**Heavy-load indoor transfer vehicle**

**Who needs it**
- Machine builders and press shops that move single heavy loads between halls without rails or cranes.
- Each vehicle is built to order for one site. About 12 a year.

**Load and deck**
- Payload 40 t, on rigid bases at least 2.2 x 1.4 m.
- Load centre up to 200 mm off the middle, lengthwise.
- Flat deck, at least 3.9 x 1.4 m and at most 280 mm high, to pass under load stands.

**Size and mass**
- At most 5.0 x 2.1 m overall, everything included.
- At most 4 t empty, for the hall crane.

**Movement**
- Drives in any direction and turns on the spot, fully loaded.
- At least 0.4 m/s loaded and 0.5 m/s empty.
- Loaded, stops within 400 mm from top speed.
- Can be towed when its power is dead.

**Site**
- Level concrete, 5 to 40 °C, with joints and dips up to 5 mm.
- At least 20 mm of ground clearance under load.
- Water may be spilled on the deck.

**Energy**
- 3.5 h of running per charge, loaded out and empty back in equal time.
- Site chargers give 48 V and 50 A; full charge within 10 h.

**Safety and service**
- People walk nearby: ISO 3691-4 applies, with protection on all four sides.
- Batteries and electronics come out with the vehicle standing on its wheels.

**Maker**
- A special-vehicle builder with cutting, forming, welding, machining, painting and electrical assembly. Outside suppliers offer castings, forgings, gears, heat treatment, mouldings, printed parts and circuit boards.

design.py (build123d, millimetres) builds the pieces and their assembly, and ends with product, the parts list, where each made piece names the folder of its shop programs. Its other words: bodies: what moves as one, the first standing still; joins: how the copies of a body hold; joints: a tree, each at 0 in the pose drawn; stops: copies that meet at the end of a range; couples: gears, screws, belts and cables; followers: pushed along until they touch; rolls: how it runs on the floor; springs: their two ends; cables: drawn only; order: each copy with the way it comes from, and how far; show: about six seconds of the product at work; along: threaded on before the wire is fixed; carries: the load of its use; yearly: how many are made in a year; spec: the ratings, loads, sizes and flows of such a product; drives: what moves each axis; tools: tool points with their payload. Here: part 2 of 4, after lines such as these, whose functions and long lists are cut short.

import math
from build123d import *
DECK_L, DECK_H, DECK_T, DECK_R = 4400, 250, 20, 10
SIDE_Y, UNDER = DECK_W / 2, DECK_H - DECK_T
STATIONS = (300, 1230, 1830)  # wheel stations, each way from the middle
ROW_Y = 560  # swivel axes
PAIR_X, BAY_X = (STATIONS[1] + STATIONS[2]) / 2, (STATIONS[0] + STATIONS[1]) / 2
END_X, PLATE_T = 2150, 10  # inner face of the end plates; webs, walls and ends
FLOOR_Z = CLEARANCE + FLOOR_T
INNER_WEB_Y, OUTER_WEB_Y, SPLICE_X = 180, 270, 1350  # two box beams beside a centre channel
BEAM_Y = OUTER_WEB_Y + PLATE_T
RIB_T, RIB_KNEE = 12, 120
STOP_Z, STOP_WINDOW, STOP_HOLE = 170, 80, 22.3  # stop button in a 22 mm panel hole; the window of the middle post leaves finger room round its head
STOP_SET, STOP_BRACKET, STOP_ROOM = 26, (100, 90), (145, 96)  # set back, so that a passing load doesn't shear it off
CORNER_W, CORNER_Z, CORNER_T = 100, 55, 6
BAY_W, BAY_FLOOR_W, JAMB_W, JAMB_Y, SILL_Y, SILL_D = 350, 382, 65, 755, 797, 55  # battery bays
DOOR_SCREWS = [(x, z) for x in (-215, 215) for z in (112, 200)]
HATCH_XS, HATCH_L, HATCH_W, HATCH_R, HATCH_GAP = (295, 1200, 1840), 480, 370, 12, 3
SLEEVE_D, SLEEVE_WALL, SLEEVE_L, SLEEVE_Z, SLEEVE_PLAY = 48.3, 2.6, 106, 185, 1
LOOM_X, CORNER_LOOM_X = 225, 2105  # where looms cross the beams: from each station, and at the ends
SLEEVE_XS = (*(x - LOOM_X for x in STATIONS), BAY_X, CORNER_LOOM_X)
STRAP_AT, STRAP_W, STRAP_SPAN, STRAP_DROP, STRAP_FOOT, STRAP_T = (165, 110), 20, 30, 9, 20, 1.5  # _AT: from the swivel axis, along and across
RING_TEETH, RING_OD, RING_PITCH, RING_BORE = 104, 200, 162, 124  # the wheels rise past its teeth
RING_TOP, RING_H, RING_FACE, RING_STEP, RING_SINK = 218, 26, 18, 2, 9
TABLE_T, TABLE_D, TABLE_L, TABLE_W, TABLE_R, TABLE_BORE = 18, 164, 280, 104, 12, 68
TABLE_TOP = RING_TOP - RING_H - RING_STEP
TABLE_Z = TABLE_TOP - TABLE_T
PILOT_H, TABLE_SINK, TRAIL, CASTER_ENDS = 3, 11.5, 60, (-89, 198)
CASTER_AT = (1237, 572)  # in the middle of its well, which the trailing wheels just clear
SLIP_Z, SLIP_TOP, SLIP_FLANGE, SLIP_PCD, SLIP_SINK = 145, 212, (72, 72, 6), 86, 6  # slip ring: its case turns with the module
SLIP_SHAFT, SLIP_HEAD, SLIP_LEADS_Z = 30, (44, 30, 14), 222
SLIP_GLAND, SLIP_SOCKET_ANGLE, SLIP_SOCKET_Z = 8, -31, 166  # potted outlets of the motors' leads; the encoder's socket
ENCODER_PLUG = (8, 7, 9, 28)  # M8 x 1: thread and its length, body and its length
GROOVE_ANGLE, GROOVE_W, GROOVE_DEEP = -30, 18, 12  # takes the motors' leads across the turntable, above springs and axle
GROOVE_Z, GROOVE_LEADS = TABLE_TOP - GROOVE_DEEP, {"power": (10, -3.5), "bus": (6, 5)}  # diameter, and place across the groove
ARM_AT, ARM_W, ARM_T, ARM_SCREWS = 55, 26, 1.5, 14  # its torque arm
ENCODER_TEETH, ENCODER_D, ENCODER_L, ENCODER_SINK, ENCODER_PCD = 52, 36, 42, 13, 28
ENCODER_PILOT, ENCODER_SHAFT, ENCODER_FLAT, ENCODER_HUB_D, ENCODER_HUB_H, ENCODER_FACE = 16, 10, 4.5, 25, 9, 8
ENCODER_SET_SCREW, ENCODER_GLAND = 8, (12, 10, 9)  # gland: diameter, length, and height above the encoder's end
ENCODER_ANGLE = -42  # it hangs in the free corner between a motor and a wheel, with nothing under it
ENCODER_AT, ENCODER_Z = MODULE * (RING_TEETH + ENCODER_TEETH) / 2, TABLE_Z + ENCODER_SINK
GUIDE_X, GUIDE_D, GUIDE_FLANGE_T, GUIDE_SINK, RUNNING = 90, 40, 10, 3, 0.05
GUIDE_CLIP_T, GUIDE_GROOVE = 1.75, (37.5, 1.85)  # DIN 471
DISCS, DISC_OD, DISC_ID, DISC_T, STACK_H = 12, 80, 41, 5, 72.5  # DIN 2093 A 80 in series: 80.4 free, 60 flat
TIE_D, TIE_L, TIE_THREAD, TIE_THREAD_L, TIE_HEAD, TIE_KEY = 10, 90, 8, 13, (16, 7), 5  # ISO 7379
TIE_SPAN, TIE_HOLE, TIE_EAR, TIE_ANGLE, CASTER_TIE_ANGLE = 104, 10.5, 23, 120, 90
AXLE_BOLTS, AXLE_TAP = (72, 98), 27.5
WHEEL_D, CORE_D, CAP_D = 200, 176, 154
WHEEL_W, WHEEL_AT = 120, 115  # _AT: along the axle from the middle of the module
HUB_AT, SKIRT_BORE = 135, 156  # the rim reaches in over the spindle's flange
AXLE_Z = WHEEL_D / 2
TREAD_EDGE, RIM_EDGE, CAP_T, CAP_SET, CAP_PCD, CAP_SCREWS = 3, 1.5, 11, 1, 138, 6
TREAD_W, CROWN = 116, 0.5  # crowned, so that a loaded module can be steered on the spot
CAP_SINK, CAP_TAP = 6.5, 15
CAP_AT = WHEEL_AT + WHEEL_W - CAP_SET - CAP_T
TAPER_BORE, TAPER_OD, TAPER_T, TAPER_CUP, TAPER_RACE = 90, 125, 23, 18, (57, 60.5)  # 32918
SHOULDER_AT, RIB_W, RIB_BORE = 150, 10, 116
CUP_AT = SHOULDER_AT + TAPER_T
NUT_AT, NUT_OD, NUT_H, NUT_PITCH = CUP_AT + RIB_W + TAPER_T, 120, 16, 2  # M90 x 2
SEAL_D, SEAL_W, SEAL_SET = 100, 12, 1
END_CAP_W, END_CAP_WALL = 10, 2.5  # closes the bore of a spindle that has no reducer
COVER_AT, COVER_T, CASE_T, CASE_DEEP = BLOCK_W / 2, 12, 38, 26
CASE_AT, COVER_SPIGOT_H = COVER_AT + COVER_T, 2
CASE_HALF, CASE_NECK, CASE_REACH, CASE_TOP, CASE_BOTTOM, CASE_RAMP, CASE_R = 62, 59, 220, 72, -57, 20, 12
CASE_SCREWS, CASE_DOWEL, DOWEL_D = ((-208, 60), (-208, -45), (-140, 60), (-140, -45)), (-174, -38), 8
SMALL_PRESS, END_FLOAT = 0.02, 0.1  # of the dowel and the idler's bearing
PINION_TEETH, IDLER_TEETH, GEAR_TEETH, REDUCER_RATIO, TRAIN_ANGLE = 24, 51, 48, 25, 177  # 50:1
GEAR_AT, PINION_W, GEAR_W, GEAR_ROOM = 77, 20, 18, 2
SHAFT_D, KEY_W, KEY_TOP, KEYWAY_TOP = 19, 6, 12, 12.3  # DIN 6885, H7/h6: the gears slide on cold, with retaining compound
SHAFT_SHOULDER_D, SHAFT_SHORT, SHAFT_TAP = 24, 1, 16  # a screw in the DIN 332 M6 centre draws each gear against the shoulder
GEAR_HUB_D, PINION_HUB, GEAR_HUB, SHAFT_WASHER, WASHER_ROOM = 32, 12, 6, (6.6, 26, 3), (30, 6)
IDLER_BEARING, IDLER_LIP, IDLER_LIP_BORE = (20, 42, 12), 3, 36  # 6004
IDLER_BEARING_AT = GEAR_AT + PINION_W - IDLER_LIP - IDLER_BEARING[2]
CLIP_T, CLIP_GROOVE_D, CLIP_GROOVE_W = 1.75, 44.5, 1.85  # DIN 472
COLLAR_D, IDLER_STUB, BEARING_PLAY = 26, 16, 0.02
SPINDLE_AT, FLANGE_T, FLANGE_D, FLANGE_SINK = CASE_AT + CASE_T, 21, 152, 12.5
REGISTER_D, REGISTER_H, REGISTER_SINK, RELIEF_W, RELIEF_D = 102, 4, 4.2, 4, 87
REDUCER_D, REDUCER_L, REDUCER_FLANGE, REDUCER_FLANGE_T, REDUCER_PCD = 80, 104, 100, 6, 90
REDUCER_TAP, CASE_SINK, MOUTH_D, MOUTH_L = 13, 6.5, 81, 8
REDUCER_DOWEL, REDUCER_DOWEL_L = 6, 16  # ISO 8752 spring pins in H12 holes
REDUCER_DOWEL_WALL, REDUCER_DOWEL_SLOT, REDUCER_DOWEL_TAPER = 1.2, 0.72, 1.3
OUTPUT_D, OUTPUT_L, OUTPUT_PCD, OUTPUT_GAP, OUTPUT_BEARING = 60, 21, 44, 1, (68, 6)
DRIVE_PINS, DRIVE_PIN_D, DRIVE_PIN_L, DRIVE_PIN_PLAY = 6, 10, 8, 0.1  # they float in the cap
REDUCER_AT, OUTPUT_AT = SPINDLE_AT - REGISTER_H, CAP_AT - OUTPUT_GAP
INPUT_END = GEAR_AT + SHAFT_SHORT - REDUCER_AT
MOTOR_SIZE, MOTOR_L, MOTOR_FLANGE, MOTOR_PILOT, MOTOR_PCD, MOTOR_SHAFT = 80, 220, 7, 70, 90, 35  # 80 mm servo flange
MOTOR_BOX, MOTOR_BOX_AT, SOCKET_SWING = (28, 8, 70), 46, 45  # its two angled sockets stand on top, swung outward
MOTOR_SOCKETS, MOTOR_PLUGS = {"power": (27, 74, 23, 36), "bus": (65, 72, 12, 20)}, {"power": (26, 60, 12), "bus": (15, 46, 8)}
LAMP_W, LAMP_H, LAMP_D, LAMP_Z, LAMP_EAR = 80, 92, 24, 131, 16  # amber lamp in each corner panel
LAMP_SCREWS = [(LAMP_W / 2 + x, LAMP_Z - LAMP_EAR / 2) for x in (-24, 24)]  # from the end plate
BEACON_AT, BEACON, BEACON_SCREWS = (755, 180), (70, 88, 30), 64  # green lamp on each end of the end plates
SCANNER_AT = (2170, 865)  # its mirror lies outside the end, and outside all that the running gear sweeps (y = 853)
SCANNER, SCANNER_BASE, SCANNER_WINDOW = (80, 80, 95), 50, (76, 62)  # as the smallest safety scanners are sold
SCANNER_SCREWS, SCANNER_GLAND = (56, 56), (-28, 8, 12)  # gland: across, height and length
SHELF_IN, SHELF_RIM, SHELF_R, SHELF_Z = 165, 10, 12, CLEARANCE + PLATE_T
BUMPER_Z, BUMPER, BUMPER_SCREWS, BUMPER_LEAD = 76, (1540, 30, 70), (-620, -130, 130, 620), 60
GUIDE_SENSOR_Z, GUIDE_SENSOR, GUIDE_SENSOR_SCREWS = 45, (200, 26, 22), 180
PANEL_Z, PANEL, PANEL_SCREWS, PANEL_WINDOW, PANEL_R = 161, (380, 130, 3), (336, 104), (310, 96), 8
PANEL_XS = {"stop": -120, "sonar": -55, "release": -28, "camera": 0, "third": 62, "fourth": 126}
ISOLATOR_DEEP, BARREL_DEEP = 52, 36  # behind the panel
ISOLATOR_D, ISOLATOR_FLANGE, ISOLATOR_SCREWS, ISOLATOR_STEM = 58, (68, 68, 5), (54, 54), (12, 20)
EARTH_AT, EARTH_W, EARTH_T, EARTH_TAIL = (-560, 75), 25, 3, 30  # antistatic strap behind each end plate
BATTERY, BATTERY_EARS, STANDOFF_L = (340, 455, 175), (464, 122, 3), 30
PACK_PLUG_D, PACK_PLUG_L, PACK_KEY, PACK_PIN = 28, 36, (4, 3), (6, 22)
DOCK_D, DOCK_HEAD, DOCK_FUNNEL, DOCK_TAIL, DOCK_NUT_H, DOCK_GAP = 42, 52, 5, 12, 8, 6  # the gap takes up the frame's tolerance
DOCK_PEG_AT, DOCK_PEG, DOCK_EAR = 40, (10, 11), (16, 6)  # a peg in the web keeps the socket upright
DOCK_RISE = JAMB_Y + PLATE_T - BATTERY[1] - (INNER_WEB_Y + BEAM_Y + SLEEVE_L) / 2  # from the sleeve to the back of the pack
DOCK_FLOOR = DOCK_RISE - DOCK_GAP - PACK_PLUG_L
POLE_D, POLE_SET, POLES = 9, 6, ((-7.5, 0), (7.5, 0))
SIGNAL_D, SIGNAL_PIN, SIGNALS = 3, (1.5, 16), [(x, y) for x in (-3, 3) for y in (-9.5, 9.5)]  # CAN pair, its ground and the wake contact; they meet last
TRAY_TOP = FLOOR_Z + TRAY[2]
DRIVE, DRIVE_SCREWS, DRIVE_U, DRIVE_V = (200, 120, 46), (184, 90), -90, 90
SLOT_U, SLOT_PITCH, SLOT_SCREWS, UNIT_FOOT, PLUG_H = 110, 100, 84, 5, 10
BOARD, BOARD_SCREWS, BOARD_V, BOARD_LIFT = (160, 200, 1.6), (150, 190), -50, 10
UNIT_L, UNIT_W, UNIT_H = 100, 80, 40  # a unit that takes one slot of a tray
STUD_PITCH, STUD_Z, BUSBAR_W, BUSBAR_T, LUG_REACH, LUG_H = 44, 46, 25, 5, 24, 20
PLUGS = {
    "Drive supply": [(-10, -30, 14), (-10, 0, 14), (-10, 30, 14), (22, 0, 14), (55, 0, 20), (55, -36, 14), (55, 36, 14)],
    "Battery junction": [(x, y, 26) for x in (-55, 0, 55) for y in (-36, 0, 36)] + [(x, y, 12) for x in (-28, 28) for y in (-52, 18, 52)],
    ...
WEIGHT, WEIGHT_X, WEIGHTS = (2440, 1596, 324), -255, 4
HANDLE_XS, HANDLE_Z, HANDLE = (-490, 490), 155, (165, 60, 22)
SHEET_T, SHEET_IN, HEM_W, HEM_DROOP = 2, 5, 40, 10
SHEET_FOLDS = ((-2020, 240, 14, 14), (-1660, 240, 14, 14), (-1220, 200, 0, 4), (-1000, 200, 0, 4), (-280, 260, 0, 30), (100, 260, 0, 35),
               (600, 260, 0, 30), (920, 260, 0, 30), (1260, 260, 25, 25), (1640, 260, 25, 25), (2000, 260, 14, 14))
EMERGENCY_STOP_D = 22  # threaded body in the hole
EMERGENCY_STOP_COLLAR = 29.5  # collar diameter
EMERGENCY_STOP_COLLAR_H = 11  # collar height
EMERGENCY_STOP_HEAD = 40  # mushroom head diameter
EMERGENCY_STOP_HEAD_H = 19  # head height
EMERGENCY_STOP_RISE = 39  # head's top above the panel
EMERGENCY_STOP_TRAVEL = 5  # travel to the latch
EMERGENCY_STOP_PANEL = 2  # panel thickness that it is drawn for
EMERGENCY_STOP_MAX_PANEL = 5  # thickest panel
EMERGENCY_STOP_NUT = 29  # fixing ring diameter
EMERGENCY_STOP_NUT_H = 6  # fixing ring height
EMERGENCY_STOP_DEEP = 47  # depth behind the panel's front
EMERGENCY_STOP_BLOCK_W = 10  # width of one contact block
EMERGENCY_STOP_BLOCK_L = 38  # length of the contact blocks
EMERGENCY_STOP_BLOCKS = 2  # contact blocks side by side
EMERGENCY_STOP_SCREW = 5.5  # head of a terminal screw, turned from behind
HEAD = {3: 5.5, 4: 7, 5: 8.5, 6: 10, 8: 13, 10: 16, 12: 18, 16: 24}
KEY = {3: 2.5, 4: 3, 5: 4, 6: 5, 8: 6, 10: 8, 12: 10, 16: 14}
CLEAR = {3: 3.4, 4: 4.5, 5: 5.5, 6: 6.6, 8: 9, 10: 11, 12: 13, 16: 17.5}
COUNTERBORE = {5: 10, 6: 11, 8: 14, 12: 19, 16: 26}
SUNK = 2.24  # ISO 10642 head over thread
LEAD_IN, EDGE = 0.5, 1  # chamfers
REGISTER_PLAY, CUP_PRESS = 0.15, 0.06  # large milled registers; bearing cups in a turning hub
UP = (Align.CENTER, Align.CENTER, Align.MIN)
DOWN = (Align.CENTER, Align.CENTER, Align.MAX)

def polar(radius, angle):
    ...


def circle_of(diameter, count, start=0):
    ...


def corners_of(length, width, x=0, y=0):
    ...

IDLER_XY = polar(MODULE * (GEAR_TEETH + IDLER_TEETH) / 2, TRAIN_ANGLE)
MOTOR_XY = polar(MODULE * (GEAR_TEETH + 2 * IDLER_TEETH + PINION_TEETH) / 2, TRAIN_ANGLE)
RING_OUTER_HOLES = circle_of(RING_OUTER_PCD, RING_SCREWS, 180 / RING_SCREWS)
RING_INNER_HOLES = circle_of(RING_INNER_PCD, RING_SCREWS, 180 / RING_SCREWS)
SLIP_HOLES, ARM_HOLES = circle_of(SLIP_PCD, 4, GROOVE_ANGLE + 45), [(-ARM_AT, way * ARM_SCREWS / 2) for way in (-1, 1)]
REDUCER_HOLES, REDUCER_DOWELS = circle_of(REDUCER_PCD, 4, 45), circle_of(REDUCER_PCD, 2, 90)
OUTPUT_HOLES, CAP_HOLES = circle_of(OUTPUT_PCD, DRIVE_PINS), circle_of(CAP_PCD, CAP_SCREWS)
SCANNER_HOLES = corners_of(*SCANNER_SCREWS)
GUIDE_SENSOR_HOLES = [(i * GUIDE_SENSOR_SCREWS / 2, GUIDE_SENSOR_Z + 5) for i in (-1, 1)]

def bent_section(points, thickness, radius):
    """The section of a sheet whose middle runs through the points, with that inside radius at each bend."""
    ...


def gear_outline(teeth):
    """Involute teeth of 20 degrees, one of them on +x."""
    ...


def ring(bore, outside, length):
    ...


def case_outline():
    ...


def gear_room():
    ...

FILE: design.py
def make_gear_case():
    boss = IDLER_BEARING_AT + IDLER_BEARING[2] - CASE_AT
    with BuildPart() as case:
        extrude(case_outline(), CASE_T)
        extrude(gear_room(), CASE_DEEP, mode=Mode.SUBTRACT)
        with Locations((*IDLER_XY, boss)):
            Cylinder(COLLAR_D / 2, CASE_DEEP - boss, align=UP)  # locates the idler bearing's inner ring
            Hole(IDLER_BEARING[0] / 2)
        Hole(REGISTER_D / 2)
        with Locations((*MOTOR_XY, CASE_DEEP)):
            Cylinder(WASHER_ROOM[0] / 2, WASHER_ROOM[1], align=UP, mode=Mode.SUBTRACT)  # for the pinion's washer and screw
        with Locations(*corners_of(*AXLE_BOLTS)):
            Hole(CLEAR[12] / 2)
        with Locations(CASE_DOWEL):
            Cylinder(DOWEL_D / 2, 2 * DOWEL_D, align=UP, mode=Mode.SUBTRACT)
        with Locations(Pos(0, 0, CASE_T)), Locations(*CASE_SCREWS):
            CounterBoreHole(CLEAR[6] / 2, COUNTERBORE[6] / 2, CASE_SINK)
    return case.part


def keyed_gear(teeth, width, hub):
    with BuildPart() as gear:
        extrude(gear_outline(teeth), width, dir=(0, 0, 1))
        Cylinder(GEAR_HUB_D / 2, width + hub, align=UP)  # reaches the shaft's shoulder
        Hole(SHAFT_D / 2)
        chamfer(gear.edges().filter_by(GeomType.CIRCLE).filter_by(lambda e: math.hypot(e.center().X, e.center().Y) < SHAFT_D / 2 + 1), LEAD_IN)
        Box(KEYWAY_TOP, KEY_W, width + hub, align=(Align.MIN, Align.CENTER, Align.MIN), mode=Mode.SUBTRACT)
    return gear.part


def make_motor_pinion():
    return keyed_gear(PINION_TEETH, PINION_W, PINION_HUB)


def make_reducer_gear():
    return keyed_gear(GEAR_TEETH, GEAR_W, GEAR_HUB)


def make_shaft_washer():
    return ring(*SHAFT_WASHER)


def make_idler_gear():
    seat, bore = IDLER_BEARING_AT - GEAR_AT, (IDLER_BEARING[1] - SMALL_PRESS) / 2
    with BuildPart() as gear:
        extrude(gear_outline(IDLER_TEETH), PINION_W, dir=(0, 0, 1))
        Hole(IDLER_LIP_BORE / 2)
        Cylinder(bore, PINION_W - IDLER_LIP, align=UP, mode=Mode.SUBTRACT)
        Cone(bore + LEAD_IN, bore, LEAD_IN, align=UP, mode=Mode.SUBTRACT)
        with Locations((0, 0, seat)):
            Cylinder(CLIP_GROOVE_D / 2, CLIP_GROOVE_W, align=DOWN, mode=Mode.SUBTRACT)
    return gear.part


def make_idler_pin():
    bearing = IDLER_BEARING_AT - COVER_AT - END_FLOAT
    with BuildPart() as pin:
        Cylinder((IDLER_STUB - RUNNING) / 2, COVER_T, align=UP)
        with Locations((0, 0, COVER_T)):
            Cylinder(COLLAR_D / 2, bearing - COVER_T, align=UP)
        with Locations((0, 0, bearing)):
            Cylinder((IDLER_BEARING[0] - BEARING_PLAY) / 2, SPINDLE_AT - COVER_AT - bearing, align=UP)
        ends = pin.edges().filter_by(GeomType.CIRCLE).sort_by(Axis.Z)
        chamfer([ends[0], ends[-1]], LEAD_IN)
    return pin.part


def spindle_profile():
    """Radius and height of the outside, from the register to the threaded end; z = 0 is the flange's back."""
    register, seal, seat = (REGISTER_D - REGISTER_PLAY) / 2, SEAL_D / 2, (TAPER_BORE - BEARING_PLAY) / 2
    shoulder, thread, end = SHOULDER_AT - SPINDLE_AT, NUT_AT - SPINDLE_AT - NUT_PITCH, NUT_AT + NUT_H - SPINDLE_AT
    return [(register - LEAD_IN, -REGISTER_H), (register, LEAD_IN - REGISTER_H), (register, 0), (FLANGE_D / 2, 0), (FLANGE_D / 2, FLANGE_T),
            (seal, FLANGE_T), (seal, shoulder - 2), (seal - 1, shoulder), (seat, shoulder), (seat, thread - RELIEF_W),
            (RELIEF_D / 2, thread - RELIEF_W), (RELIEF_D / 2, thread), (seat, thread), (seat, end - 1.5), (seat - 1.5, end)]


def make_spindle():
    """Hollow stub axle: the wheel runs on it and the planetary reducer lies inside."""
    outside = spindle_profile()
    with BuildPart() as spindle:
        with BuildSketch(Plane.XZ):
            Polygon(*outside, (REDUCER_D / 2, outside[-1][1]), (REDUCER_D / 2, LEAD_IN - REGISTER_H), (REDUCER_D / 2 + LEAD_IN, -REGISTER_H), align=None)
        revolve(axis=Axis.Z)
        Box(2 * CASE_HALF, 2 * CASE_HALF, 4 * WHEEL_W, mode=Mode.INTERSECT)
        with Locations((0, 0, outside[-1][1])):
            Cylinder(MOUTH_D / 2, MOUTH_L, align=DOWN, mode=Mode.SUBTRACT)
        with Locations(Pos(0, 0, FLANGE_T)), Locations(*corners_of(*AXLE_BOLTS)):
            CounterBoreHole(CLEAR[12] / 2, COUNTERBORE[12] / 2, FLANGE_SINK, FLANGE_T)
        with Locations(Pos(0, 0, -REGISTER_H)), Locations(*REDUCER_HOLES):
            Cylinder(5 / 2, REDUCER_TAP, align=UP, mode=Mode.SUBTRACT)
        with Locations(Pos(0, 0, -REGISTER_H)), Locations(*REDUCER_DOWELS):
            Cylinder(REDUCER_DOWEL / 2, REDUCER_TAP, align=UP, mode=Mode.SUBTRACT)
    return spindle.part


def core_bore():
    """Radius and height of the wheel's bore, from the seal's side."""
    seat, rib, cap = (TAPER_OD - CUP_PRESS) / 2, CUP_AT - WHEEL_AT, CAP_AT - WHEEL_AT
    skirt, hub = SKIRT_BORE / 2, HUB_AT - WHEEL_AT
    return [(skirt + EDGE, 0), (skirt, EDGE), (skirt, hub - EDGE), (skirt - EDGE, hub), (seat + EDGE, hub), (seat, hub + EDGE),
            (seat, rib), (RIB_BORE / 2, rib), (RIB_BORE / 2, rib + RIB_W), (seat, rib + RIB_W),
            (seat, cap - LEAD_IN), (seat + LEAD_IN, cap), (CAP_D / 2, cap), (CAP_D / 2, WHEEL_W - LEAD_IN), (CAP_D / 2 + LEAD_IN, WHEEL_W)]


def core_rim():
    """Radius and height of the wheel core's outside."""
    near = [(CORE_D / 2 - RIM_EDGE, 0), (CORE_D / 2, RIM_EDGE)]
    return near + [(r, WHEEL_W - z) for r, z in near[::-1]]


def make_wheel_core():
    with BuildPart() as core:
        with BuildSketch(Plane.XZ):
            Polygon(*core_bore()[::-1], *core_rim(), align=None)
        revolve(axis=Axis.Z)
        with Locations(Pos(0, 0, CAP_AT - WHEEL_AT)), Locations(*CAP_HOLES):
            Cylinder(6 / 2, CAP_TAP, align=DOWN, mode=Mode.SUBTRACT)
    return core.part


def make_tread():
    """Hot-cast polyurethane of 95 Shore A, 12 deep, bonded to the knurled, blasted and primed core; z = 0 is its middle."""
    shoulder, half = WHEEL_D / 2 - CROWN, TREAD_W / 2
    side = [(shoulder, half - TREAD_EDGE), (shoulder - TREAD_EDGE, half), (CORE_D / 2, half)]
    with BuildPart() as tread:
        with BuildSketch(Plane.XZ):
            with BuildLine():
                sides = Polyline(*side, *[(r, -z) for r, z in side[::-1]])
                ThreePointArc(sides @ 1, (WHEEL_D / 2, 0), sides @ 0)
            make_face()
        revolve(axis=Axis.Z)
    return tread.part


def make_caster_cap():
    """Closes the greased hub, on liquid sealant."""
    with BuildPart() as cap:
        Cylinder(CAP_D / 2 - RUNNING, CAP_T, align=UP)
        chamfer(cap.edges().filter_by(GeomType.CIRCLE), LEAD_IN)
        with Locations(Pos(0, 0, CAP_T)), Locations(*CAP_HOLES):
            CounterBoreHole(CLEAR[6] / 2, COUNTERBORE[6] / 2, CAP_SINK)
    return cap.part


def make_drive_cap():
    """Takes the torque from the reducer's pins to the wheel; they carry no weight and no end load."""
    with BuildPart() as cap:
        add(make_caster_cap())
        with Locations(*OUTPUT_HOLES):
            Cylinder(DRIVE_PIN_D / 2, DRIVE_PIN_L, align=UP, mode=Mode.SUBTRACT)
            Cone(DRIVE_PIN_D / 2 + LEAD_IN, DRIVE_PIN_D / 2, LEAD_IN, align=UP, mode=Mode.SUBTRACT)
    return cap.part


# ================================================================ bought parts of the modules
def cap_screw(thread, length):
    with BuildPart() as screw:
        Cylinder(HEAD[thread] / 2, thread, align=UP)
        Cylinder(thread / 2, length, align=DOWN)
        with BuildSketch(Plane.XY.offset(thread)):
            RegularPolygon(KEY[thread] / 2, 6, major_radius=False)
        extrude(amount=-0.55 * thread, mode=Mode.SUBTRACT)
    return screw.part


def sunk_screw(thread, length):
    with BuildPart() as screw:
        Cone(thread / 2, SUNK * thread / 2, (SUNK - 1) * thread / 2, align=DOWN)
        Cylinder(thread / 2, length, align=DOWN)
        with BuildSketch():
            RegularPolygon({3: 2, 5: 3, 10: 6}[thread] / 2, 6, major_radius=False)
        extrude(amount=-0.4 * thread, mode=Mode.SUBTRACT)
    return screw.part


def button_screw(thread, length):
    with BuildPart() as screw:
        Cylinder(0.875 * thread, 0.55 * thread, align=UP)
        fillet(screw.edges().group_by(Axis.Z)[-1], 0.42 * thread)
        Cylinder(thread / 2, length, align=DOWN)
        with BuildSketch(Plane.XY.offset(0.55 * thread)):
            RegularPolygon((thread - 2) / 2, 6, major_radius=False)
        extrude(amount=-0.35 * thread, mode=Mode.SUBTRACT)
    return screw.part


def set_screw(thread, length):
    with BuildPart() as screw:
        Cylinder(thread / 2, length, align=DOWN)
        with BuildSketch():
            RegularPolygon(thread / 4, 6, major_radius=False)
        extrude(amount=-0.58 * thread, mode=Mode.SUBTRACT)
    return screw.part


def make_tie_screw():
    """Shoulder screw; z = 0 is the face of its head."""
    with BuildPart() as screw:
        Cylinder(TIE_HEAD[0] / 2, TIE_HEAD[1], align=UP)
        Cylinder(TIE_D / 2, TIE_L, align=DOWN)
        Cylinder(TIE_THREAD / 2, TIE_L + TIE_THREAD_L, align=DOWN)
        with BuildSketch(Plane.XY.offset(TIE_HEAD[1])):
            RegularPolygon(TIE_KEY / 2, 6, major_radius=False)
        extrude(amount=-TIE_KEY, mode=Mode.SUBTRACT)
    return screw.part


def hexagon_nut(thread, flats, height):
    with BuildPart() as nut:
        with BuildSketch():
            RegularPolygon(flats / 2, 6, major_radius=False)
        extrude(amount=height)
        Hole(thread / 2)
    return nut.part


def dowel(diameter, length):
    with BuildPart() as pin:
        Cylinder(diameter / 2, length, align=UP)
        chamfer(pin.edges().filter_by(GeomType.CIRCLE), diameter / 10)
    return pin.part


def make_reducer_dowel():
    """Slotted spring pin, drawn as fitted. Its slot faces along the bolt circle: it is stiff against the torque, and gives toward the axis."""
    with BuildPart() as pin:
        Cylinder(REDUCER_DOWEL / 2, REDUCER_DOWEL_L, align=UP)
        chamfer(pin.edges().filter_by(GeomType.CIRCLE), REDUCER_DOWEL_TAPER, REDUCER_DOWEL_WALL / 2)
        Hole(REDUCER_DOWEL / 2 - REDUCER_DOWEL_WALL)
        Box(REDUCER_DOWEL, REDUCER_DOWEL_SLOT, REDUCER_DOWEL_L, align=(Align.MIN, Align.CENTER, Align.MIN), mode=Mode.SUBTRACT)
    return pin.part


def make_slewing_outer_ring():
    """z = 0 is its upper face, which lies on the seat."""
    with BuildPart() as outer:
        Cylinder(RING_OD / 2, RING_H, align=DOWN)
        extrude(Pos(0, 0, -RING_H) * gear_outline(RING_TEETH), RING_FACE, dir=(0, 0, 1))
        Hole(RING_PITCH / 2 + RUNNING)
        with Locations(*[Pos(x, y, -RING_H) * Rot(180, 0, 0) for x, y in RING_OUTER_HOLES]):
            CounterBoreHole(CLEAR[8] / 2, COUNTERBORE[8] / 2, RING_SINK)
    return outer.part


def make_slewing_inner_ring():
    with BuildPart() as inner:
        Cylinder(RING_PITCH / 2, RING_H - RING_STEP, align=UP)
        Hole(RING_BORE / 2)
        with Locations(*RING_INNER_HOLES):
            Hole(8 / 2)
    return inner.part


def make_spring_stack():
    """Disc springs in series, as pressed by the rated load."""
    each = STACK_H / DISCS
    cone, inner, outer, land = each - DISC_T, DISC_ID / 2, DISC_OD / 2, 2
    disc = [(outer, 0), (outer, DISC_T), (inner + land, each), (inner, each), (inner, cone), (outer - land, 0)]
    with BuildPart() as stack:
        with BuildSketch(Plane.XZ):
            for k in range(DISCS):
                with Locations((0, k * each)):
                    Polygon(*([(r, each - z) for r, z in disc[::-1]] if k % 2 else disc), align=None)
        revolve(axis=Axis.Z)
    return stack.part


def make_post_circlip():
    with BuildPart() as clip:
        add(ring(GUIDE_GROOVE[0], GUIDE_GROOVE[0] + 9, GUIDE_CLIP_T))
        Box(GUIDE_D, 6, GUIDE_CLIP_T, align=(Align.MIN, Align.CENTER, Align.MIN), mode=Mode.SUBTRACT)
    return clip.part


def make_slip_ring():
    """The case, with two potted outlets for the motors' leads and a keyed socket for the encoder; z is the height above the floor."""
    with BuildPart() as case:
        with Locations((0, 0, SLIP_Z)):
            Cylinder(TABLE_BORE / 2 - RUNNING, SLIP_TOP - SLIP_Z, align=UP)
        with BuildSketch(Plane.XY.offset(TABLE_TOP + PILOT_H)):
            RectangleRounded(*SLIP_FLANGE[:2], 5, rotation=GROOVE_ANGLE)
            with Locations(*SLIP_HOLES):
                Circle(5 / 2, mode=Mode.SUBTRACT)
        extrude(amount=SLIP_FLANGE[2])
        with Locations((0, 0, TABLE_Z)):
            Cylinder(SLIP_SHAFT / 2 + RUNNING, SLIP_TOP - TABLE_Z, align=UP, mode=Mode.SUBTRACT)
        with Locations(slip_socket()):
            Cylinder(ENCODER_PLUG[0] / 2, ENCODER_PLUG[1] + EDGE, align=DOWN, mode=Mode.SUBTRACT)
        with Locations((0, 0, GROOVE_Z + GROOVE_DEEP / 2)), PolarLocations(TABLE_BORE / 2, 2, GROOVE_ANGLE):
            Box(2 * SLIP_GLAND, GROOVE_W - LEAD_IN, GROOVE_DEEP - LEAD_IN)
    return case.part


def slip_socket():
    """The mouth of the encoder's socket; z points out of it."""
    return Rot(0, 0, SLIP_SOCKET_ANGLE) * Pos(TABLE_BORE / 2 - RUNNING, 0, SLIP_SOCKET_Z) * Rot(0, 90, 0)


def make_encoder_plug():
    with BuildPart() as body:
        Cylinder(ENCODER_PLUG[0] / 2, ENCODER_PLUG[1], align=DOWN)
        Cylinder(ENCODER_PLUG[2] / 2, ENCODER_PLUG[3], align=UP)
        chamfer(body.edges().group_by(Axis.Z)[-1], EDGE)
    return body.part


def make_slip_ring_shaft():
    """Stands still with its leads; the springy arm holds it against turning and lets it follow the case."""
    with BuildPart() as shaft:
        with Locations((0, 0, TABLE_Z + EDGE)):
            Cylinder(SLIP_SHAFT / 2, SLIP_TOP - TABLE_Z, align=UP)
        with Locations((0, 0, SLIP_TOP + EDGE)):
            Box(*SLIP_HEAD, align=UP)
        with BuildSketch(Plane.XY.offset(RING_TOP)):
            RectangleRounded(ARM_AT + 6, ARM_W, 5, align=(Align.MAX, Align.CENTER))
            with Locations(*ARM_HOLES):
                Circle(CLEAR[5] / 2, mode=Mode.SUBTRACT)
        extrude(amount=-ARM_T)
    return shaft.part


def make_encoder_body():
    with BuildPart() as body:
        Cylinder(ENCODER_D / 2, ENCODER_L, align=DOWN)
        Cylinder((ENCODER_PILOT - RUNNING) / 2, 4, align=UP)
        with Locations(Pos(0, 0, ENCODER_GLAND[2] - ENCODER_L) * Rot(0, -90, 0)):
            Cylinder(ENCODER_GLAND[0] / 2, ENCODER_D / 2 + ENCODER_GLAND[1], align=UP)  # cable gland
        with Locations((0, 0, -10)):
            Cylinder(ENCODER_SHAFT / 2, ENCODER_L, align=UP, mode=Mode.SUBTRACT)
        with Locations(*circle_of(ENCODER_PCD, 3)):
            Cylinder(3 / 2, 6, align=DOWN, mode=Mode.SUBTRACT)
    return body.part


def make_encoder_shaft():
    top = TABLE_TOP + 1 + ENCODER_HUB_H + ENCODER_FACE - ENCODER_Z
    with BuildPart() as shaft:
        with Locations((0, 0, -10)):
            Cylinder((ENCODER_SHAFT - 0.02) / 2, top + 10, align=UP)
        with Locations((ENCODER_FLAT, 0, 6)):
            Box(ENCODER_SHAFT, ENCODER_SHAFT, top, align=(Align.MIN, Align.CENTER, Align.MIN), mode=Mode.SUBTRACT)
    return shaft.part


def motor_socket(kind):
    """The mouth of an angled socket on the motor; z points out of it."""
    back, high, _, reach = MOTOR_SOCKETS[kind]
    return Pos(0, high, -back) * Rot(0, 180 + SOCKET_SWING, 0) * Pos(0, 0, reach)


def motor_plug(kind):
    """Keyed cable plug with a coupling nut and a gland; z = 0 lies on the socket's mouth."""
    diameter, length, nut = MOTOR_PLUGS[kind]
    with BuildPart() as body:
        with Locations((0, 0, -nut)):
            Cylinder(diameter / 2, 1.5 * nut, align=UP)
            Cylinder(diameter / 2 - EDGE, length, align=UP)
        chamfer(body.edges().group_by(Axis.Z)[-1], diameter / 6)
        Cylinder(MOTOR_SOCKETS[kind][2] / 2, nut, align=DOWN, mode=Mode.SUBTRACT)
    return body.part

def make_motor():
    """Servo motor with brake, encoder and its own drive; z = 0 is the flange's face."""
    with BuildPart() as motor:
        with BuildSketch():
            RectangleRounded(MOTOR_SIZE, MOTOR_SIZE, 5)
        extrude(amount=-MOTOR_FLANGE)
        with BuildSketch() as section:
            Rectangle(MOTOR_SIZE, MOTOR_SIZE)
            chamfer(section.vertices(), 26)
        extrude(amount=25 - MOTOR_L)  # stator, brake and drive
        Cylinder(MOTOR_SIZE / 2 - 4, MOTOR_L, align=DOWN)  # encoder cap
        Cylinder((MOTOR_PILOT - RUNNING) / 2, 3, align=UP)
        with Locations((0, (MOTOR_SIZE + MOTOR_BOX[1]) / 2, -MOTOR_BOX_AT)):
            Box(*MOTOR_BOX)
        for kind, (back, high, diameter, reach) in MOTOR_SOCKETS.items():
            with Locations(Pos(0, 0, -back) * Rot(-90, 0, 0)):
                Cylinder(diameter / 2 + EDGE, high + diameter / 2 + EDGE, align=UP)
            with Locations(motor_socket(kind)):
                Cylinder(diameter / 2, reach, align=DOWN)
        with Locations((0, 0, 3)):
            Cylinder(SHAFT_SHOULDER_D / 2 + 0.5, 120, align=DOWN, mode=Mode.SUBTRACT)
        with Locations(*circle_of(MOTOR_PCD, 4, 45)):
            Hole(CLEAR[6] / 2, MOTOR_FLANGE)
    return motor.part


def keyed_shaft(end, way, seat, length):
    """Its tapped end lies at that height and points that way along z; the gear's seat runs back from it to a shoulder."""
    with BuildPart() as shaft:
        with Locations(Pos(0, 0, end) * Rot(90 - 90 * way, 0, 0)):
            Cylinder((SHAFT_D - BEARING_PLAY) / 2, seat, align=DOWN)
            chamfer(shaft.edges().group_by(Axis.Z)[-(way > 0)], LEAD_IN)
            with Locations((0, 0, -seat)):
                Cylinder(SHAFT_SHOULDER_D / 2, length - seat, align=DOWN)
            with Locations((0, 0, -2 * EDGE)):
                Box(KEY_TOP, KEY_W - BEARING_PLAY, seat - 5 * EDGE, align=(Align.MIN, Align.CENTER, Align.MAX))
            Cylinder(6 / 2, SHAFT_TAP, align=DOWN, mode=Mode.SUBTRACT)
    return shaft.part


def make_motor_shaft():
    return keyed_shaft(MOTOR_SHAFT, 1, PINION_W + PINION_HUB - SHAFT_SHORT, MOTOR_SHAFT + 116)


def make_reducer_case():
    """z = 0 is the face of its flange that lies on the spindle."""
    with BuildPart() as case:
        Cylinder(REDUCER_FLANGE / 2, REDUCER_FLANGE_T, align=DOWN)
        Cylinder((REDUCER_D - RUNNING) / 2, REDUCER_L, align=UP)
        Hole(SHAFT_SHOULDER_D / 2 + 0.5)
        with Locations((0, 0, OUTPUT_AT - REDUCER_AT - OUTPUT_L - RUNNING)):
            Cylinder(OUTPUT_D / 2 + 0.5, OUTPUT_L, align=UP, mode=Mode.SUBTRACT)
            Cylinder(OUTPUT_BEARING[0] / 2 + 0.5, OUTPUT_BEARING[1] + 2 * RUNNING, align=UP, mode=Mode.SUBTRACT)
        with Locations(*REDUCER_HOLES):
            Hole(CLEAR[5] / 2, REDUCER_FLANGE_T)
        with Locations(*REDUCER_DOWELS):
            Hole(REDUCER_DOWEL / 2, REDUCER_FLANGE_T)
    return case.part


def make_reducer_input():
    return keyed_shaft(INPUT_END, -1, GEAR_W + GEAR_HUB - SHAFT_SHORT, OUTPUT_AT - OUTPUT_L + 5 - REDUCER_AT - INPUT_END)


def make_reducer_output():
    """z = 0 is the face of the output flange."""
    with BuildPart() as flange:
        Cylinder(OUTPUT_D / 2, OUTPUT_L, align=DOWN)
        with Locations((0, 0, -OUTPUT_L)):
            Cylinder(OUTPUT_BEARING[0] / 2, OUTPUT_BEARING[1], align=UP)  # its own bearing
            Cylinder(SHAFT_SHOULDER_D / 2 + 0.2, 5.2, align=UP, mode=Mode.SUBTRACT)  # the sun shaft ends here
        with Locations(*OUTPUT_HOLES):
            Cylinder((DRIVE_PIN_D - DRIVE_PIN_PLAY) / 2, DRIVE_PIN_L, align=UP)
        chamfer(flange.edges().group_by(Axis.Z)[-1], LEAD_IN)
    return flange.part


def revolved(*points):
    with BuildPart() as part:
        with BuildSketch(Plane.XZ):
            Polygon(*points, align=None)
        revolve(axis=Axis.Z)
    return part.part


def make_bearing_cup():
    """z = 0 is its back."""
    return revolved((TAPER_RACE[0], 0), (TAPER_OD / 2, 0), (TAPER_OD / 2, TAPER_CUP), (TAPER_RACE[1], TAPER_CUP))


def make_bearing_cone():
    """Inner ring with its rollers; its back lies on z = TAPER_T."""
    small, large, bore = TAPER_RACE[0] - 0.04, TAPER_RACE[1] - 0.04, TAPER_BORE / 2
    return revolved((bore, 0), (bore + 5, 0), (bore + 5, 2), (small + (large - small) * 2 / TAPER_CUP, 2), (large, TAPER_CUP),
                    (bore + 9, TAPER_CUP + 1.5), (bore + 9, TAPER_T), (bore, TAPER_T))


def make_hub_seal():
    lip, case = SEAL_D / 2, TAPER_OD / 2
    return revolved((lip + 1, 0), (case, 0), (case, SEAL_W), (case - 2.5, SEAL_W), (case - 2.5, 2.5), (lip + 3.5, 2.5), (lip + 3.5, SEAL_W - 2), (lip, SEAL_W - 2), (lip, SEAL_W - 5))


def make_spindle_plug():
    """Its closed face lies on z = 0."""
    with BuildPart() as cap:
        Cylinder(REDUCER_D / 2, END_CAP_W, align=UP)
        with Locations((0, 0, END_CAP_WALL)):
            Cylinder(REDUCER_D / 2 - END_CAP_WALL, END_CAP_W, align=UP, mode=Mode.SUBTRACT)
    return cap.part


def make_lock_nut():
    with BuildPart() as nut:
        add(ring(TAPER_BORE, NUT_OD, NUT_H))
        with PolarLocations(NUT_OD / 2, 4):
            Box(8, 10, NUT_H, align=UP, mode=Mode.SUBTRACT)
    return nut.part


def make_circlip():
    with BuildPart() as clip:
        add(ring(IDLER_BEARING[1] - 5, CLIP_GROOVE_D, CLIP_T))
        Box(CLIP_GROOVE_D, 8, CLIP_T, align=(Align.MIN, Align.CENTER, Align.MIN), mode=Mode.SUBTRACT)
    return clip.part


# ================================================================ bought electrics
def boxed_unit(name, length, width, height, holes, fins=0):
    """A case on a foot plate, with its plugs on top, where a hand reaches them from the hatch."""
    with BuildPart() as unit:
        Box(length, width, UNIT_FOOT, align=UP)
        with Locations(*holes):
            Hole(CLEAR[5] / 2)
        with BuildSketch():
            RectangleRounded(length - 32, width, 3)
        extrude(amount=height)
        if fins:
            with Locations((-length / 3.6, 0, height)), GridLocations(7, 0, fins, 1):
                Box(4, width, height / 3, align=DOWN, mode=Mode.SUBTRACT)
        for x, y, diameter in PLUGS[name]:
            with Locations((x, y, height)):
                Cylinder(diameter / 2, PLUG_H, align=UP)
    return unit.part


def large_unit(name, fins=0):
    return boxed_unit(name, *DRIVE, corners_of(*DRIVE_SCREWS), fins)


def slot_screws(slots):
    return corners_of(SLOT_SCREWS, (slots - 1) * SLOT_PITCH) if slots > 1 else [(-SLOT_SCREWS / 2, 0), (SLOT_SCREWS / 2, 0)]


def slot_unit(name, slots):
    return boxed_unit(name, UNIT_L, UNIT_W + (slots - 1) * SLOT_PITCH, UNIT_H, slot_screws(slots))


def stud_unit(round_case):
    """A contactor or fuse holder with two M8 studs."""
    with BuildPart() as unit:
        Box(UNIT_L, UNIT_W, UNIT_FOOT, align=UP)
        with Locations(*slot_screws(1)):
            Hole(CLEAR[5] / 2)
        if round_case:
            Cylinder(33, STUD_Z - 4, align=UP)
            with Locations((24, 0, 0)):
                Cylinder(4, STUD_Z + 4, align=UP)  # plug of the coil
        else:
            Box(BUSBAR_W + 9, UNIT_W - 6, STUD_Z - 4, align=UP)
        Box(BUSBAR_W + 9, STUD_PITCH - BUSBAR_W - 0.2, STUD_Z + 10, align=UP)  # barrier between the poles; it keeps a lug from turning
        with GridLocations(0, STUD_PITCH, 1, 2):
            Cylinder(9, STUD_Z, align=UP)
            Cylinder(8 / 2, STUD_Z + 15, align=UP)
    return unit.part


def make_battery():
    """Rack-style pack; z = 0 is the back of its ears, y = 0 its underside."""
    with BuildPart() as pack:
        Box(BATTERY[0], BATTERY[2], BATTERY[1], align=(Align.CENTER, Align.MIN, Align.MAX))
        with Locations((0, BATTERY[2])):
            Box(*BATTERY_EARS, align=(Align.CENTER, Align.MAX, Align.MIN))
        with Locations(*[(x, z - FLOOR_Z) for x, z in DOOR_SCREWS]):
            Hole(CLEAR[6] / 2)
        with Locations((0, BATTERY[2] - BATTERY_EARS[1] / 2, BATTERY_EARS[2])):
            Box(130, 10, 24, align=UP)  # handle
            Box(110, 10, 18, align=UP, mode=Mode.SUBTRACT)
        with Locations((0, SLEEVE_Z - FLOOR_Z, -BATTERY[1])):
            Cylinder(PACK_PLUG_D / 2, PACK_PLUG_L, align=DOWN)
            Box(PACK_KEY[0], PACK_PLUG_D / 2 + PACK_KEY[1], PACK_PLUG_L, align=(Align.CENTER, Align.MIN, Align.MAX))
            with Locations(*POLES):
                Cylinder(PACK_PIN[0] / 2, PACK_PLUG_L + PACK_PIN[1], align=DOWN)
            with Locations(*SIGNALS):
                Cylinder(SIGNAL_PIN[0] / 2, PACK_PLUG_L + SIGNAL_PIN[1], align=DOWN)
    return pack.part


def make_battery_socket():
    """Passes through a sleeve, whose outer end is z = 0; the pack's keyed plug finds it before the pins meet the sunk contacts."""
    rise, bore = DOCK_RISE - DOCK_GAP, PACK_PLUG_D / 2 + LEAD_IN
    with BuildPart() as socket:
        Cylinder(DOCK_D / 2, SLEEVE_L + DOCK_TAIL, align=DOWN)
        Cylinder(DOCK_HEAD / 2, rise, align=UP)
        with BuildSketch():
            SlotCenterPoint((0, -DOCK_PEG_AT / 2), (0, -DOCK_PEG_AT), DOCK_EAR[0])
        extrude(amount=DOCK_EAR[1])
        with Locations((0, -DOCK_PEG_AT)):
            Cylinder((DOCK_PEG[0] - LEAD_IN) / 2, DOCK_PEG[1], align=DOWN)
        with Locations((0, 0, rise)):
            CounterSinkHole(bore, bore + DOCK_FUNNEL, PACK_PLUG_L, 90)
            Box(PACK_KEY[0] + 2 * LEAD_IN, bore + PACK_KEY[1], PACK_PLUG_L, align=(Align.CENTER, Align.MIN, Align.MAX), mode=Mode.SUBTRACT)
        for places, pin, diameter in ((POLES, PACK_PIN, POLE_D), (SIGNALS, SIGNAL_PIN, SIGNAL_D)):
            with Locations(*places):
                Hole(pin[0] / 2 + LEAD_IN)
                with Locations((0, 0, DOCK_FLOOR - POLE_SET)):
                    Cylinder(diameter / 2, SLEEVE_L, align=DOWN, mode=Mode.SUBTRACT)
    return socket.part


def battery_contact(diameter, pin):
    """One pole of the socket: a sleeve whose sprung lamellae grip the pack's pin."""
    length = DOCK_TAIL + SLEEVE_L + DOCK_FLOOR - POLE_SET
    with BuildPart() as contact:
        Cylinder(diameter / 2, length, align=UP)
        with Locations((0, 0, length)):
            Cylinder(pin[0] / 2, pin[1], align=DOWN, mode=Mode.SUBTRACT)
    return contact.part


def standoff(thread, flats, length, stud):
    with BuildPart() as post:
        with BuildSketch():
            RegularPolygon(flats / 2, 6, major_radius=False)
        extrude(amount=length)
        Cylinder(thread / 2, stud, align=DOWN)
        with Locations((0, 0, length)):
            Cylinder(thread / 2, 2 * thread, align=DOWN, mode=Mode.SUBTRACT)
    return post.part


def make_corner_lamp():
    """Its lens fills the notch of a corner panel; z = 0 is the lens, y = 0 the notch's lower edge."""
    with BuildPart() as lamp:
        with Locations((0, LAMP_H / 2)):
            Box(LAMP_W - 1, LAMP_H - 1, LAMP_D, align=DOWN)
        chamfer(lamp.edges().group_by(Axis.Z)[-1], 3)
        with Locations((0, -LAMP_EAR, -CORNER_T)):
            Box(LAMP_W - 14, 2 * LAMP_EAR, 3, align=(Align.CENTER, Align.MIN, Align.MAX))
        with Locations(*[(x - LAMP_W / 2, z - LAMP_Z) for x, z in LAMP_SCREWS]):
            Hole(CLEAR[4] / 2)
    return lamp.part


def make_end_lamp():
    with BuildPart() as lamp:
        Box(*BEACON, align=UP)
        fillet([*lamp.edges().filter_by(Axis.Z), *lamp.edges().group_by(Axis.Z)[-1]], 6)
        with Locations((0, 0, BEACON[2])), GridLocations(0, BEACON_SCREWS, 1, 2):
            CounterBoreHole(CLEAR[5] / 2, 5, 10)
    return lamp.part


def make_scanner():
    """Stands upright on z = 0 and scans 67 above it; its blind quarter lies between -x and -y."""
    across, high, length = SCANNER_GLAND
    with BuildPart() as scanner:
        with BuildSketch():
            RectangleRounded(*SCANNER[:2], SHELF_R)
        extrude(amount=SCANNER_BASE)
        chamfer(scanner.edges().group_by(Axis.Z)[-1], EDGE)
        with Locations((0, 0, SCANNER_BASE)):
            Cone(SCANNER_WINDOW[0] / 2, SCANNER_WINDOW[1] / 2, SCANNER[2] - SCANNER_BASE, align=UP)  # window of the turning mirror
        fillet(scanner.edges().group_by(Axis.Z)[-1], 4)
        with Locations(Pos(across, 0, high) * Rot(90, 0, 0)):
            Cylinder(length / 2, SCANNER[1] / 2 + length, align=UP)
        with Locations(*SCANNER_HOLES):
            Cylinder(5 / 2, 8, align=UP, mode=Mode.SUBTRACT)
    return scanner.part


def make_bumper():
    """Rubber safety edge on its rail."""
    with BuildPart() as edge:
        Box(*BUMPER, align=UP)
        fillet(edge.edges().filter_by(Axis.X).group_by(Axis.Z)[-1], BUMPER[1] / 2 - 1)
        with Locations(*[(x, 0) for x in BUMPER_SCREWS]):
            Cylinder(6 / 2, 12, align=UP, mode=Mode.SUBTRACT)
    return edge.part


def collar_bush(bore, outside, length, collar):
    """Keeps cables off a steel edge, which lies on z = 0."""
    with BuildPart() as bush:
        Cylinder(outside / 2, length, align=DOWN)
        Cylinder(collar / 2, 2, align=UP)
        Hole(bore / 2)
    return bush.part


def make_antistatic_strap():
    """Hangs from its screw, at the origin, and trails on the floor; it lies on z = 0, and y is up."""
    mid, drop = EARTH_T / 2, EARTH_AT[1] - EARTH_T / 2
    with BuildPart() as strap:
        extrude(Plane.YZ * bent_section([(EARTH_W / 2, mid), (-drop, mid), (-drop, EARTH_TAIL)], EARTH_T, 5 * EARTH_T), EARTH_W / 2, both=True)
        Hole(CLEAR[5] / 2)
    return strap.part


def make_guide_sensor():
    with BuildPart() as sensor:
        Box(*GUIDE_SENSOR, align=UP)
        with Locations(*[(x, z - GUIDE_SENSOR_Z, GUIDE_SENSOR[2]) for x, z in GUIDE_SENSOR_HOLES]):
            CounterBoreHole(CLEAR[5] / 2, 5, GUIDE_SENSOR[2] - 4)
    return sensor.part


def panel_device(neck, behind, collar, rise, eye=0):
    """A threaded barrel whose collar lies on the panel at z = 0."""
    with BuildPart() as device:
        Cylinder(neck / 2, behind, align=DOWN)
        Cylinder(collar / 2, rise, align=UP)
        fillet(device.edges().group_by(Axis.Z)[-1], rise / 4)
        if eye:
            with Locations((0, 0, rise)):
                Cylinder(eye / 2, rise / 3, align=DOWN, mode=Mode.SUBTRACT)
    return device.part


def make_isolator():
    """Goes through the panel from outside; its flange lies on z = 0."""
    with BuildPart() as switch:
        Cylinder(ISOLATOR_D / 2, ISOLATOR_DEEP, align=DOWN)
        with BuildSketch():
            RectangleRounded(*ISOLATOR_FLANGE[:2], 7)
            with Locations(*corners_of(*ISOLATOR_SCREWS)):
                Circle(CLEAR[4] / 2, mode=Mode.SUBTRACT)
        extrude(amount=ISOLATOR_FLANGE[2])
        with Locations((0, 0, ISOLATOR_FLANGE[2])):
            Cylinder(ISOLATOR_STEM[0] / 2 + RUNNING, ISOLATOR_STEM[1], align=DOWN, mode=Mode.SUBTRACT)
    return switch.part


def make_isolator_knob():
    with BuildPart() as knob:
        Cylinder(24, 16, align=UP)
        Box(12, 46, 32, align=UP)
        Cylinder(ISOLATOR_STEM[0] / 2, ISOLATOR_STEM[1], align=DOWN)
    return knob.part


def make_cable_lug():
    """Angled lug for 120 mm2; its palm lies on a stud."""
    with BuildPart() as lug:
        with Locations((0, LUG_REACH / 2)):
            Box(BUSBAR_W, LUG_REACH + BUSBAR_W, BUSBAR_T, align=UP)
        Hole(CLEAR[8] / 2)
        with Locations((0, LUG_REACH)):
            Cylinder(12, LUG_H, align=UP)
    return lug.part


def make_emergency_stop_body():
    with BuildPart() as body:
        Cylinder(EMERGENCY_STOP_COLLAR / 2, EMERGENCY_STOP_COLLAR_H, align=UP)
        fillet(body.edges().group_by(Axis.Z)[-1], 1.2)
        Cylinder(EMERGENCY_STOP_D / 2, EMERGENCY_STOP_MAX_PANEL + EMERGENCY_STOP_NUT_H + 2, rotation=(180, 0, 0), align=UP)
        with Locations((0, 0, EMERGENCY_STOP_COLLAR_H)):
            Cylinder(0.41 * EMERGENCY_STOP_D + 0.15, 2 * EMERGENCY_STOP_TRAVEL + 2, mode=Mode.SUBTRACT)  # the head's stem slides here
    return body.part


def make_emergency_stop_head():
    with BuildPart() as head:
        with Locations((0, 0, EMERGENCY_STOP_RISE - EMERGENCY_STOP_HEAD_H / 2)):
            Cylinder(EMERGENCY_STOP_HEAD / 2, EMERGENCY_STOP_HEAD_H)
        fillet(head.edges().group_by(Axis.Z)[-1], 0.5 * EMERGENCY_STOP_HEAD_H)
        fillet(head.edges().group_by(Axis.Z)[0], 1.5)
        with Locations((0, 0, EMERGENCY_STOP_COLLAR_H - 0.8)):
            Cylinder(0.41 * EMERGENCY_STOP_D, EMERGENCY_STOP_RISE - EMERGENCY_STOP_COLLAR_H - 2, align=UP)
        with BuildSketch(Plane.XY.offset(EMERGENCY_STOP_RISE)):  # arrows that show the way to turn
            for a in (0, 120, 240):
                SlotArc(CenterArc((0, 0), 0.19 * EMERGENCY_STOP_HEAD, a, 60), 0.035 * EMERGENCY_STOP_HEAD)
                with Locations(Pos(*polar(0.19 * EMERGENCY_STOP_HEAD, a)) * Rot(0, 0, a + 30)):
                    RegularPolygon(0.07 * EMERGENCY_STOP_HEAD, 3)
        extrude(amount=-0.7, mode=Mode.SUBTRACT)
    return head.part


def make_emergency_stop_nut():
    with BuildPart() as nut:
        with Locations((0, 0, -EMERGENCY_STOP_PANEL - EMERGENCY_STOP_NUT_H / 2)):
            Cylinder(EMERGENCY_STOP_NUT / 2, EMERGENCY_STOP_NUT_H)
            with PolarLocations(EMERGENCY_STOP_NUT / 2, 12):
                Cylinder(0.05 * EMERGENCY_STOP_NUT, EMERGENCY_STOP_NUT_H, mode=Mode.SUBTRACT)
            Cylinder(EMERGENCY_STOP_D / 2, EMERGENCY_STOP_NUT_H, mode=Mode.SUBTRACT)
    return nut.part


def make_emergency_stop_contacts():
    top = -EMERGENCY_STOP_MAX_PANEL - EMERGENCY_STOP_NUT_H - 2
    with BuildPart() as contacts:
        with Locations((0, 0, top - 3)):
            Box(EMERGENCY_STOP_COLLAR, EMERGENCY_STOP_COLLAR, 6)  # coupling on the body's end
        fillet(contacts.edges().filter_by(Axis.Z), 2)
        with Locations((0, 0, (top - 6 - EMERGENCY_STOP_DEEP) / 2)):
            with GridLocations(EMERGENCY_STOP_BLOCK_W, 0, EMERGENCY_STOP_BLOCKS, 1):
                Box(EMERGENCY_STOP_BLOCK_W - 0.3, EMERGENCY_STOP_BLOCK_L, EMERGENCY_STOP_DEEP + top - 6)
        with GridLocations(EMERGENCY_STOP_BLOCK_W, EMERGENCY_STOP_BLOCK_L, EMERGENCY_STOP_BLOCKS, 2):
            with Locations((0, 0, 8 - EMERGENCY_STOP_DEEP)):
                Box(4.5, 12, 4.5, mode=Mode.SUBTRACT)  # the wire goes in at the block's end
        with GridLocations(EMERGENCY_STOP_BLOCK_W, EMERGENCY_STOP_BLOCK_L - 10, EMERGENCY_STOP_BLOCKS, 2):
            with Locations((0, 0, -EMERGENCY_STOP_DEEP)):
                Cylinder(EMERGENCY_STOP_SCREW / 2 + 0.5, 6, mode=Mode.SUBTRACT)
            with Locations((0, 0, 2.2 - EMERGENCY_STOP_DEEP)):
                Cylinder(EMERGENCY_STOP_SCREW / 2, 2.4)  # terminal screw, sunk
            with Locations((0, 0, 1 - EMERGENCY_STOP_DEEP)):
                Box(EMERGENCY_STOP_SCREW, 1, 1.6, mode=Mode.SUBTRACT)
    return contacts.part


# ================================================================ the load
def make_test_weight():
    """Ten tonnes of steel, with two lifting handles on each long side."""
    long, reach, thick = HANDLE
    with BuildPart() as weight:
        Box(*WEIGHT, align=UP)
        chamfer(weight.edges(), 5)
        with Locations(*[(x, 0, HANDLE_Z) for x in HANDLE_XS]), GridLocations(0, WEIGHT[1], 1, 2):
            Box(thick, 2 * reach, long)
        with Locations(*[(x, 0, HANDLE_Z) for x in HANDLE_XS]), GridLocations(0, WEIGHT[1] + reach - thick, 1, 2):
            Box(thick, reach - thick, long - 2 * thick, mode=Mode.SUBTRACT)
        fillet([e for group in (0, -1) for e in weight.edges().filter_by(Axis.X).group_by(Axis.Y)[group]], thick)
    return weight.part


def sheet_section(hem):
    """The sheet along the vehicle: on the deck, or at the edge of its hem."""
    low, knots = -HEM_DROOP * hem, []
    for x, length, *rises in SHEET_FOLDS:
        knots += [(x - length / 2, low), (x, rises[hem]), (x + length / 2, low)]
    knots = [(SHEET_IN - DECK_L / 2, low), *knots, (DECK_L / 2 - SHEET_IN, low)]
    edges = [Edge.make_line((x, z), (x, z + SHEET_T)) for x, z in (knots[0], knots[-1])]
    for (x0, z0), (x1, z1) in zip(knots, knots[1:]):
        edges += [Edge.make_bezier((x0, z0 + up), ((x0 + x1) / 2, z0 + up), ((x0 + x1) / 2, z1 + up), (x1, z1 + up)) for up in (0, SHEET_T)]
    return Face(Wire(edges))


def make_protective_sheet():
    """Lies flat under the weights and in loose folds beyond them; its hem stands over one side in waves."""
    with BuildPart() as sheet:
        loft([Plane.XZ.offset(y) * sheet_section(y > SIDE_Y) for y in (-SIDE_Y, SIDE_Y, SIDE_Y + HEM_W)], ruled=True, clean=False)
    return sheet.part


# ================================================================ where every copy stands
def on(places, *spots):
    """Each spot, in each of the places."""
    return [place * (spot if isinstance(spot, Location) else Pos(*spot)) for place in places for spot in spots]


def at(points, z, flipped=False):
    return [Pos(x, y, z) * Rot(180 * flipped, 0, 0) for x, y in points]


def facing(origin, outward):
    """z points outward and y up."""
    return Plane(origin, x_dir=Vector(0, 0, 1).cross(Vector(outward)), z_dir=outward).location


HALVES = [Rot(0, 0, 0), Rot(0, 0, 180)]
UPRIGHT, ACROSS, FLIP = Rot(90, 0, 0), Rot(0, 0, 90) * Rot(90, 0, 0), Rot(180, 0, 0)
CASTERS = [(way * CASTER_AT[0], CASTER_AT[1]) for way in (1, -1)]
IDLE = [(way * STATIONS[1], ROW_Y) for way in (1, -1)]  # their stations
DRIVEN = [(x, y) for y in (-ROW_Y, ROW_Y) for x in sorted(way * s for s in STATIONS for way in (-1, 1)) if (x, y) not in IDLE]
SEATS = [Pos(x, y) * Rot(0, 0, 180 * (x > 0)) for x, y in DRIVEN + CASTERS]  # each slot points to the middle of the vehicle
STEERED = SEATS[:len(DRIVEN)]
SWIVELS = STEERED + [Pos(x, y) for x, y in CASTERS]
AXLES = STEERED + [Pos(x + TRAIL, y) for x, y in CASTERS]
HUBS = on(on(AXLES, *HALVES), Pos(0, 0, AXLE_Z) * UPRIGHT)
GEARED, TRAILING = HUBS[:2 * len(DRIVEN)], HUBS[2 * len(DRIVEN):]
GUIDES = on(AXLES, (-GUIDE_X, 0), (GUIDE_X, 0))
MESH = Rot(0, 0, TRAIN_ANGLE)
PINION_MESH = Rot(0, 0, TRAIN_ANGLE + 180 / PINION_TEETH)
TIES = [guide * Rot(0, 0, TIE_ANGLE if g < 2 * len(DRIVEN) else CASTER_TIE_ANGLE) for g, guide in enumerate(GUIDES)]
GROOVES = on(STEERED, Rot(0, 0, GROOVE_ANGLE + 180), Rot(0, 0, GROOVE_ANGLE))  # x points to the motor of each geared hub
ENCODERS = on(STEERED, Rot(0, 0, ENCODER_ANGLE) * Pos(ENCODER_AT, 0))
ENCODER_MESH = on(ENCODERS, Rot(0, 0, (ENCODER_ANGLE * RING_TEETH + 180) % 360 / ENCODER_TEETH))
SERVOS = on(GEARED, (*MOTOR_XY, COVER_AT))
PINION_END = COVER_AT + MOTOR_SHAFT + SHAFT_SHORT
SHAFT_ENDS = on(GEARED, (*MOTOR_XY, PINION_END), Pos(0, 0, GEAR_AT) * FLIP)
CUPS = on(HUBS, Pos(0, 0, CUP_AT) * FLIP, (0, 0, CUP_AT + RIB_W))
WEB_YS = [way * (y + PLATE_T / 2) for way in (-1, 1) for y in (INNER_WEB_Y, OUTER_WEB_Y)]
BOX_Y = (INNER_WEB_Y + BEAM_Y) / 2
BAYS = on(HALVES, (-BAY_X, 0), (BAY_X, 0))
DOORS = on(BAYS, facing((0, SIDE_Y, 0), (0, 1, 0)))
ENDS = on(HALVES, facing((END_X + PLATE_T, 0, 0), (1, 0, 0)))
PANELS = on(ENDS, (0, PANEL_Z, PANEL[2]))
LAMPS = [facing((i * (END_X - LAMP_W / 2), j * SIDE_Y, LAMP_Z), (0, j, 0)) for i in (1, -1) for j in (1, -1)]
SLEEVES = on(HALVES, *[Pos(way * x, BOX_Y, SLEEVE_Z) * UPRIGHT for x in SLEEVE_XS for way in (-1, 1)])
BUSHED = [k for k, sleeve in enumerate(SLEEVES) if round(abs(sleeve.position.X)) != BAY_X]  # the others hold the battery sockets
DOCKS = on(BAYS, facing((0, BOX_Y + SLEEVE_L / 2, SLEEVE_Z), (0, 1, 0)))
DECK_STRAPS = on(STEERED, Pos(STRAP_AT[0], 0, UNDER) * ACROSS) + [Pos(x - math.copysign(LOOM_X, x), y - math.copysign(STRAP_AT[1], y), UNDER) * UPRIGHT for x, y in DRIVEN]
FOOT_DOWN = UPRIGHT * Rot(0, 0, -90)  # a strap on the wall of a well, where the swivelling module passes nearest
END_STRAPS = on(HALVES, *[Pos(END_X, way * ROW_Y, SLEEVE_Z) * FOOT_DOWN for way in (1, -1)])
RIB_STRAPS = [Pos(-RIB_T / 2, way * ROW_Y, STOP_Z) * FOOT_DOWN for way in (1, -1)]
SCANNERS = on(HALVES, (*SCANNER_AT, SHELF_Z))
EARTHS = on(ENDS, Pos(*EARTH_AT, -PLATE_T) * Rot(0, 180, 0))
STOPS = on(HALVES, facing((0, SIDE_Y - STOP_SET, STOP_Z), (0, 1, 0))) + on(PANELS, (PANEL_XS["stop"], 0))
HATCHES = on(HALVES, *[(x, 0) for x in HATCH_XS])
TRAYS = on(HATCHES, (0, 0, TRAY_TOP))  # from the middle to the power end, then from the middle to the control end


def bay_of(x, y):
    """The tray beside that station, and the side of it on which the station lies."""
    return TRAYS[STATIONS.index(abs(x)) + len(STATIONS) * (x < 0)] * Pos(DRIVE_U, math.copysign(DRIVE_V, x * y))


def slot(tray, number):
    return TRAYS[tray] * Pos(SLOT_U, number * SLOT_PITCH)


DRIVES = [bay_of(x, y) for x, y in DRIVEN]
JUNCTION, COMPUTER = [bay_of(x, y) for x, y in IDLE]
FUSE_BLOCK, SAFETY, SENSOR_HUBS = slot(0, 0), slot(4, 0.5), [slot(2, -0.5), slot(5, -0.5)]
FUSE, CONTACTORS, CONVERTER, INERTIAL, WIRELESS = slot(1, -1), [slot(1, 0), slot(1, 1)], slot(2, 1), slot(3, 1), slot(5, 1)
BRAKE_CONVERTER = slot(4, -1)
CONTROLLER = TRAYS[3] * Pos(SLOT_U, BOARD_V, BOARD_LIFT)
STUDS = on([FUSE, *CONTACTORS], (0, -STUD_PITCH / 2, STUD_Z), (0, STUD_PITCH / 2, STUD_Z))
LUGS = [STUDS[0] * Rot(0, 0, 90), STUDS[-1] * Rot(0, 0, 90)]
STANDOFF_AT = JAMB_Y + PLATE_T + BATTERY_EARS[2] - SIDE_Y
ENCODER_HUB_Z = TABLE_TOP + 1

PLACES = {
    "Deck plate": [Pos(0, 0, DECK_H - DECK_T / 2) * Rot(a, b, 0) for a in (0, 180) for b in (0, 180)],
    "Middle web": [Pos(0, y, FLOOR_Z) * UPRIGHT for y in WEB_YS],
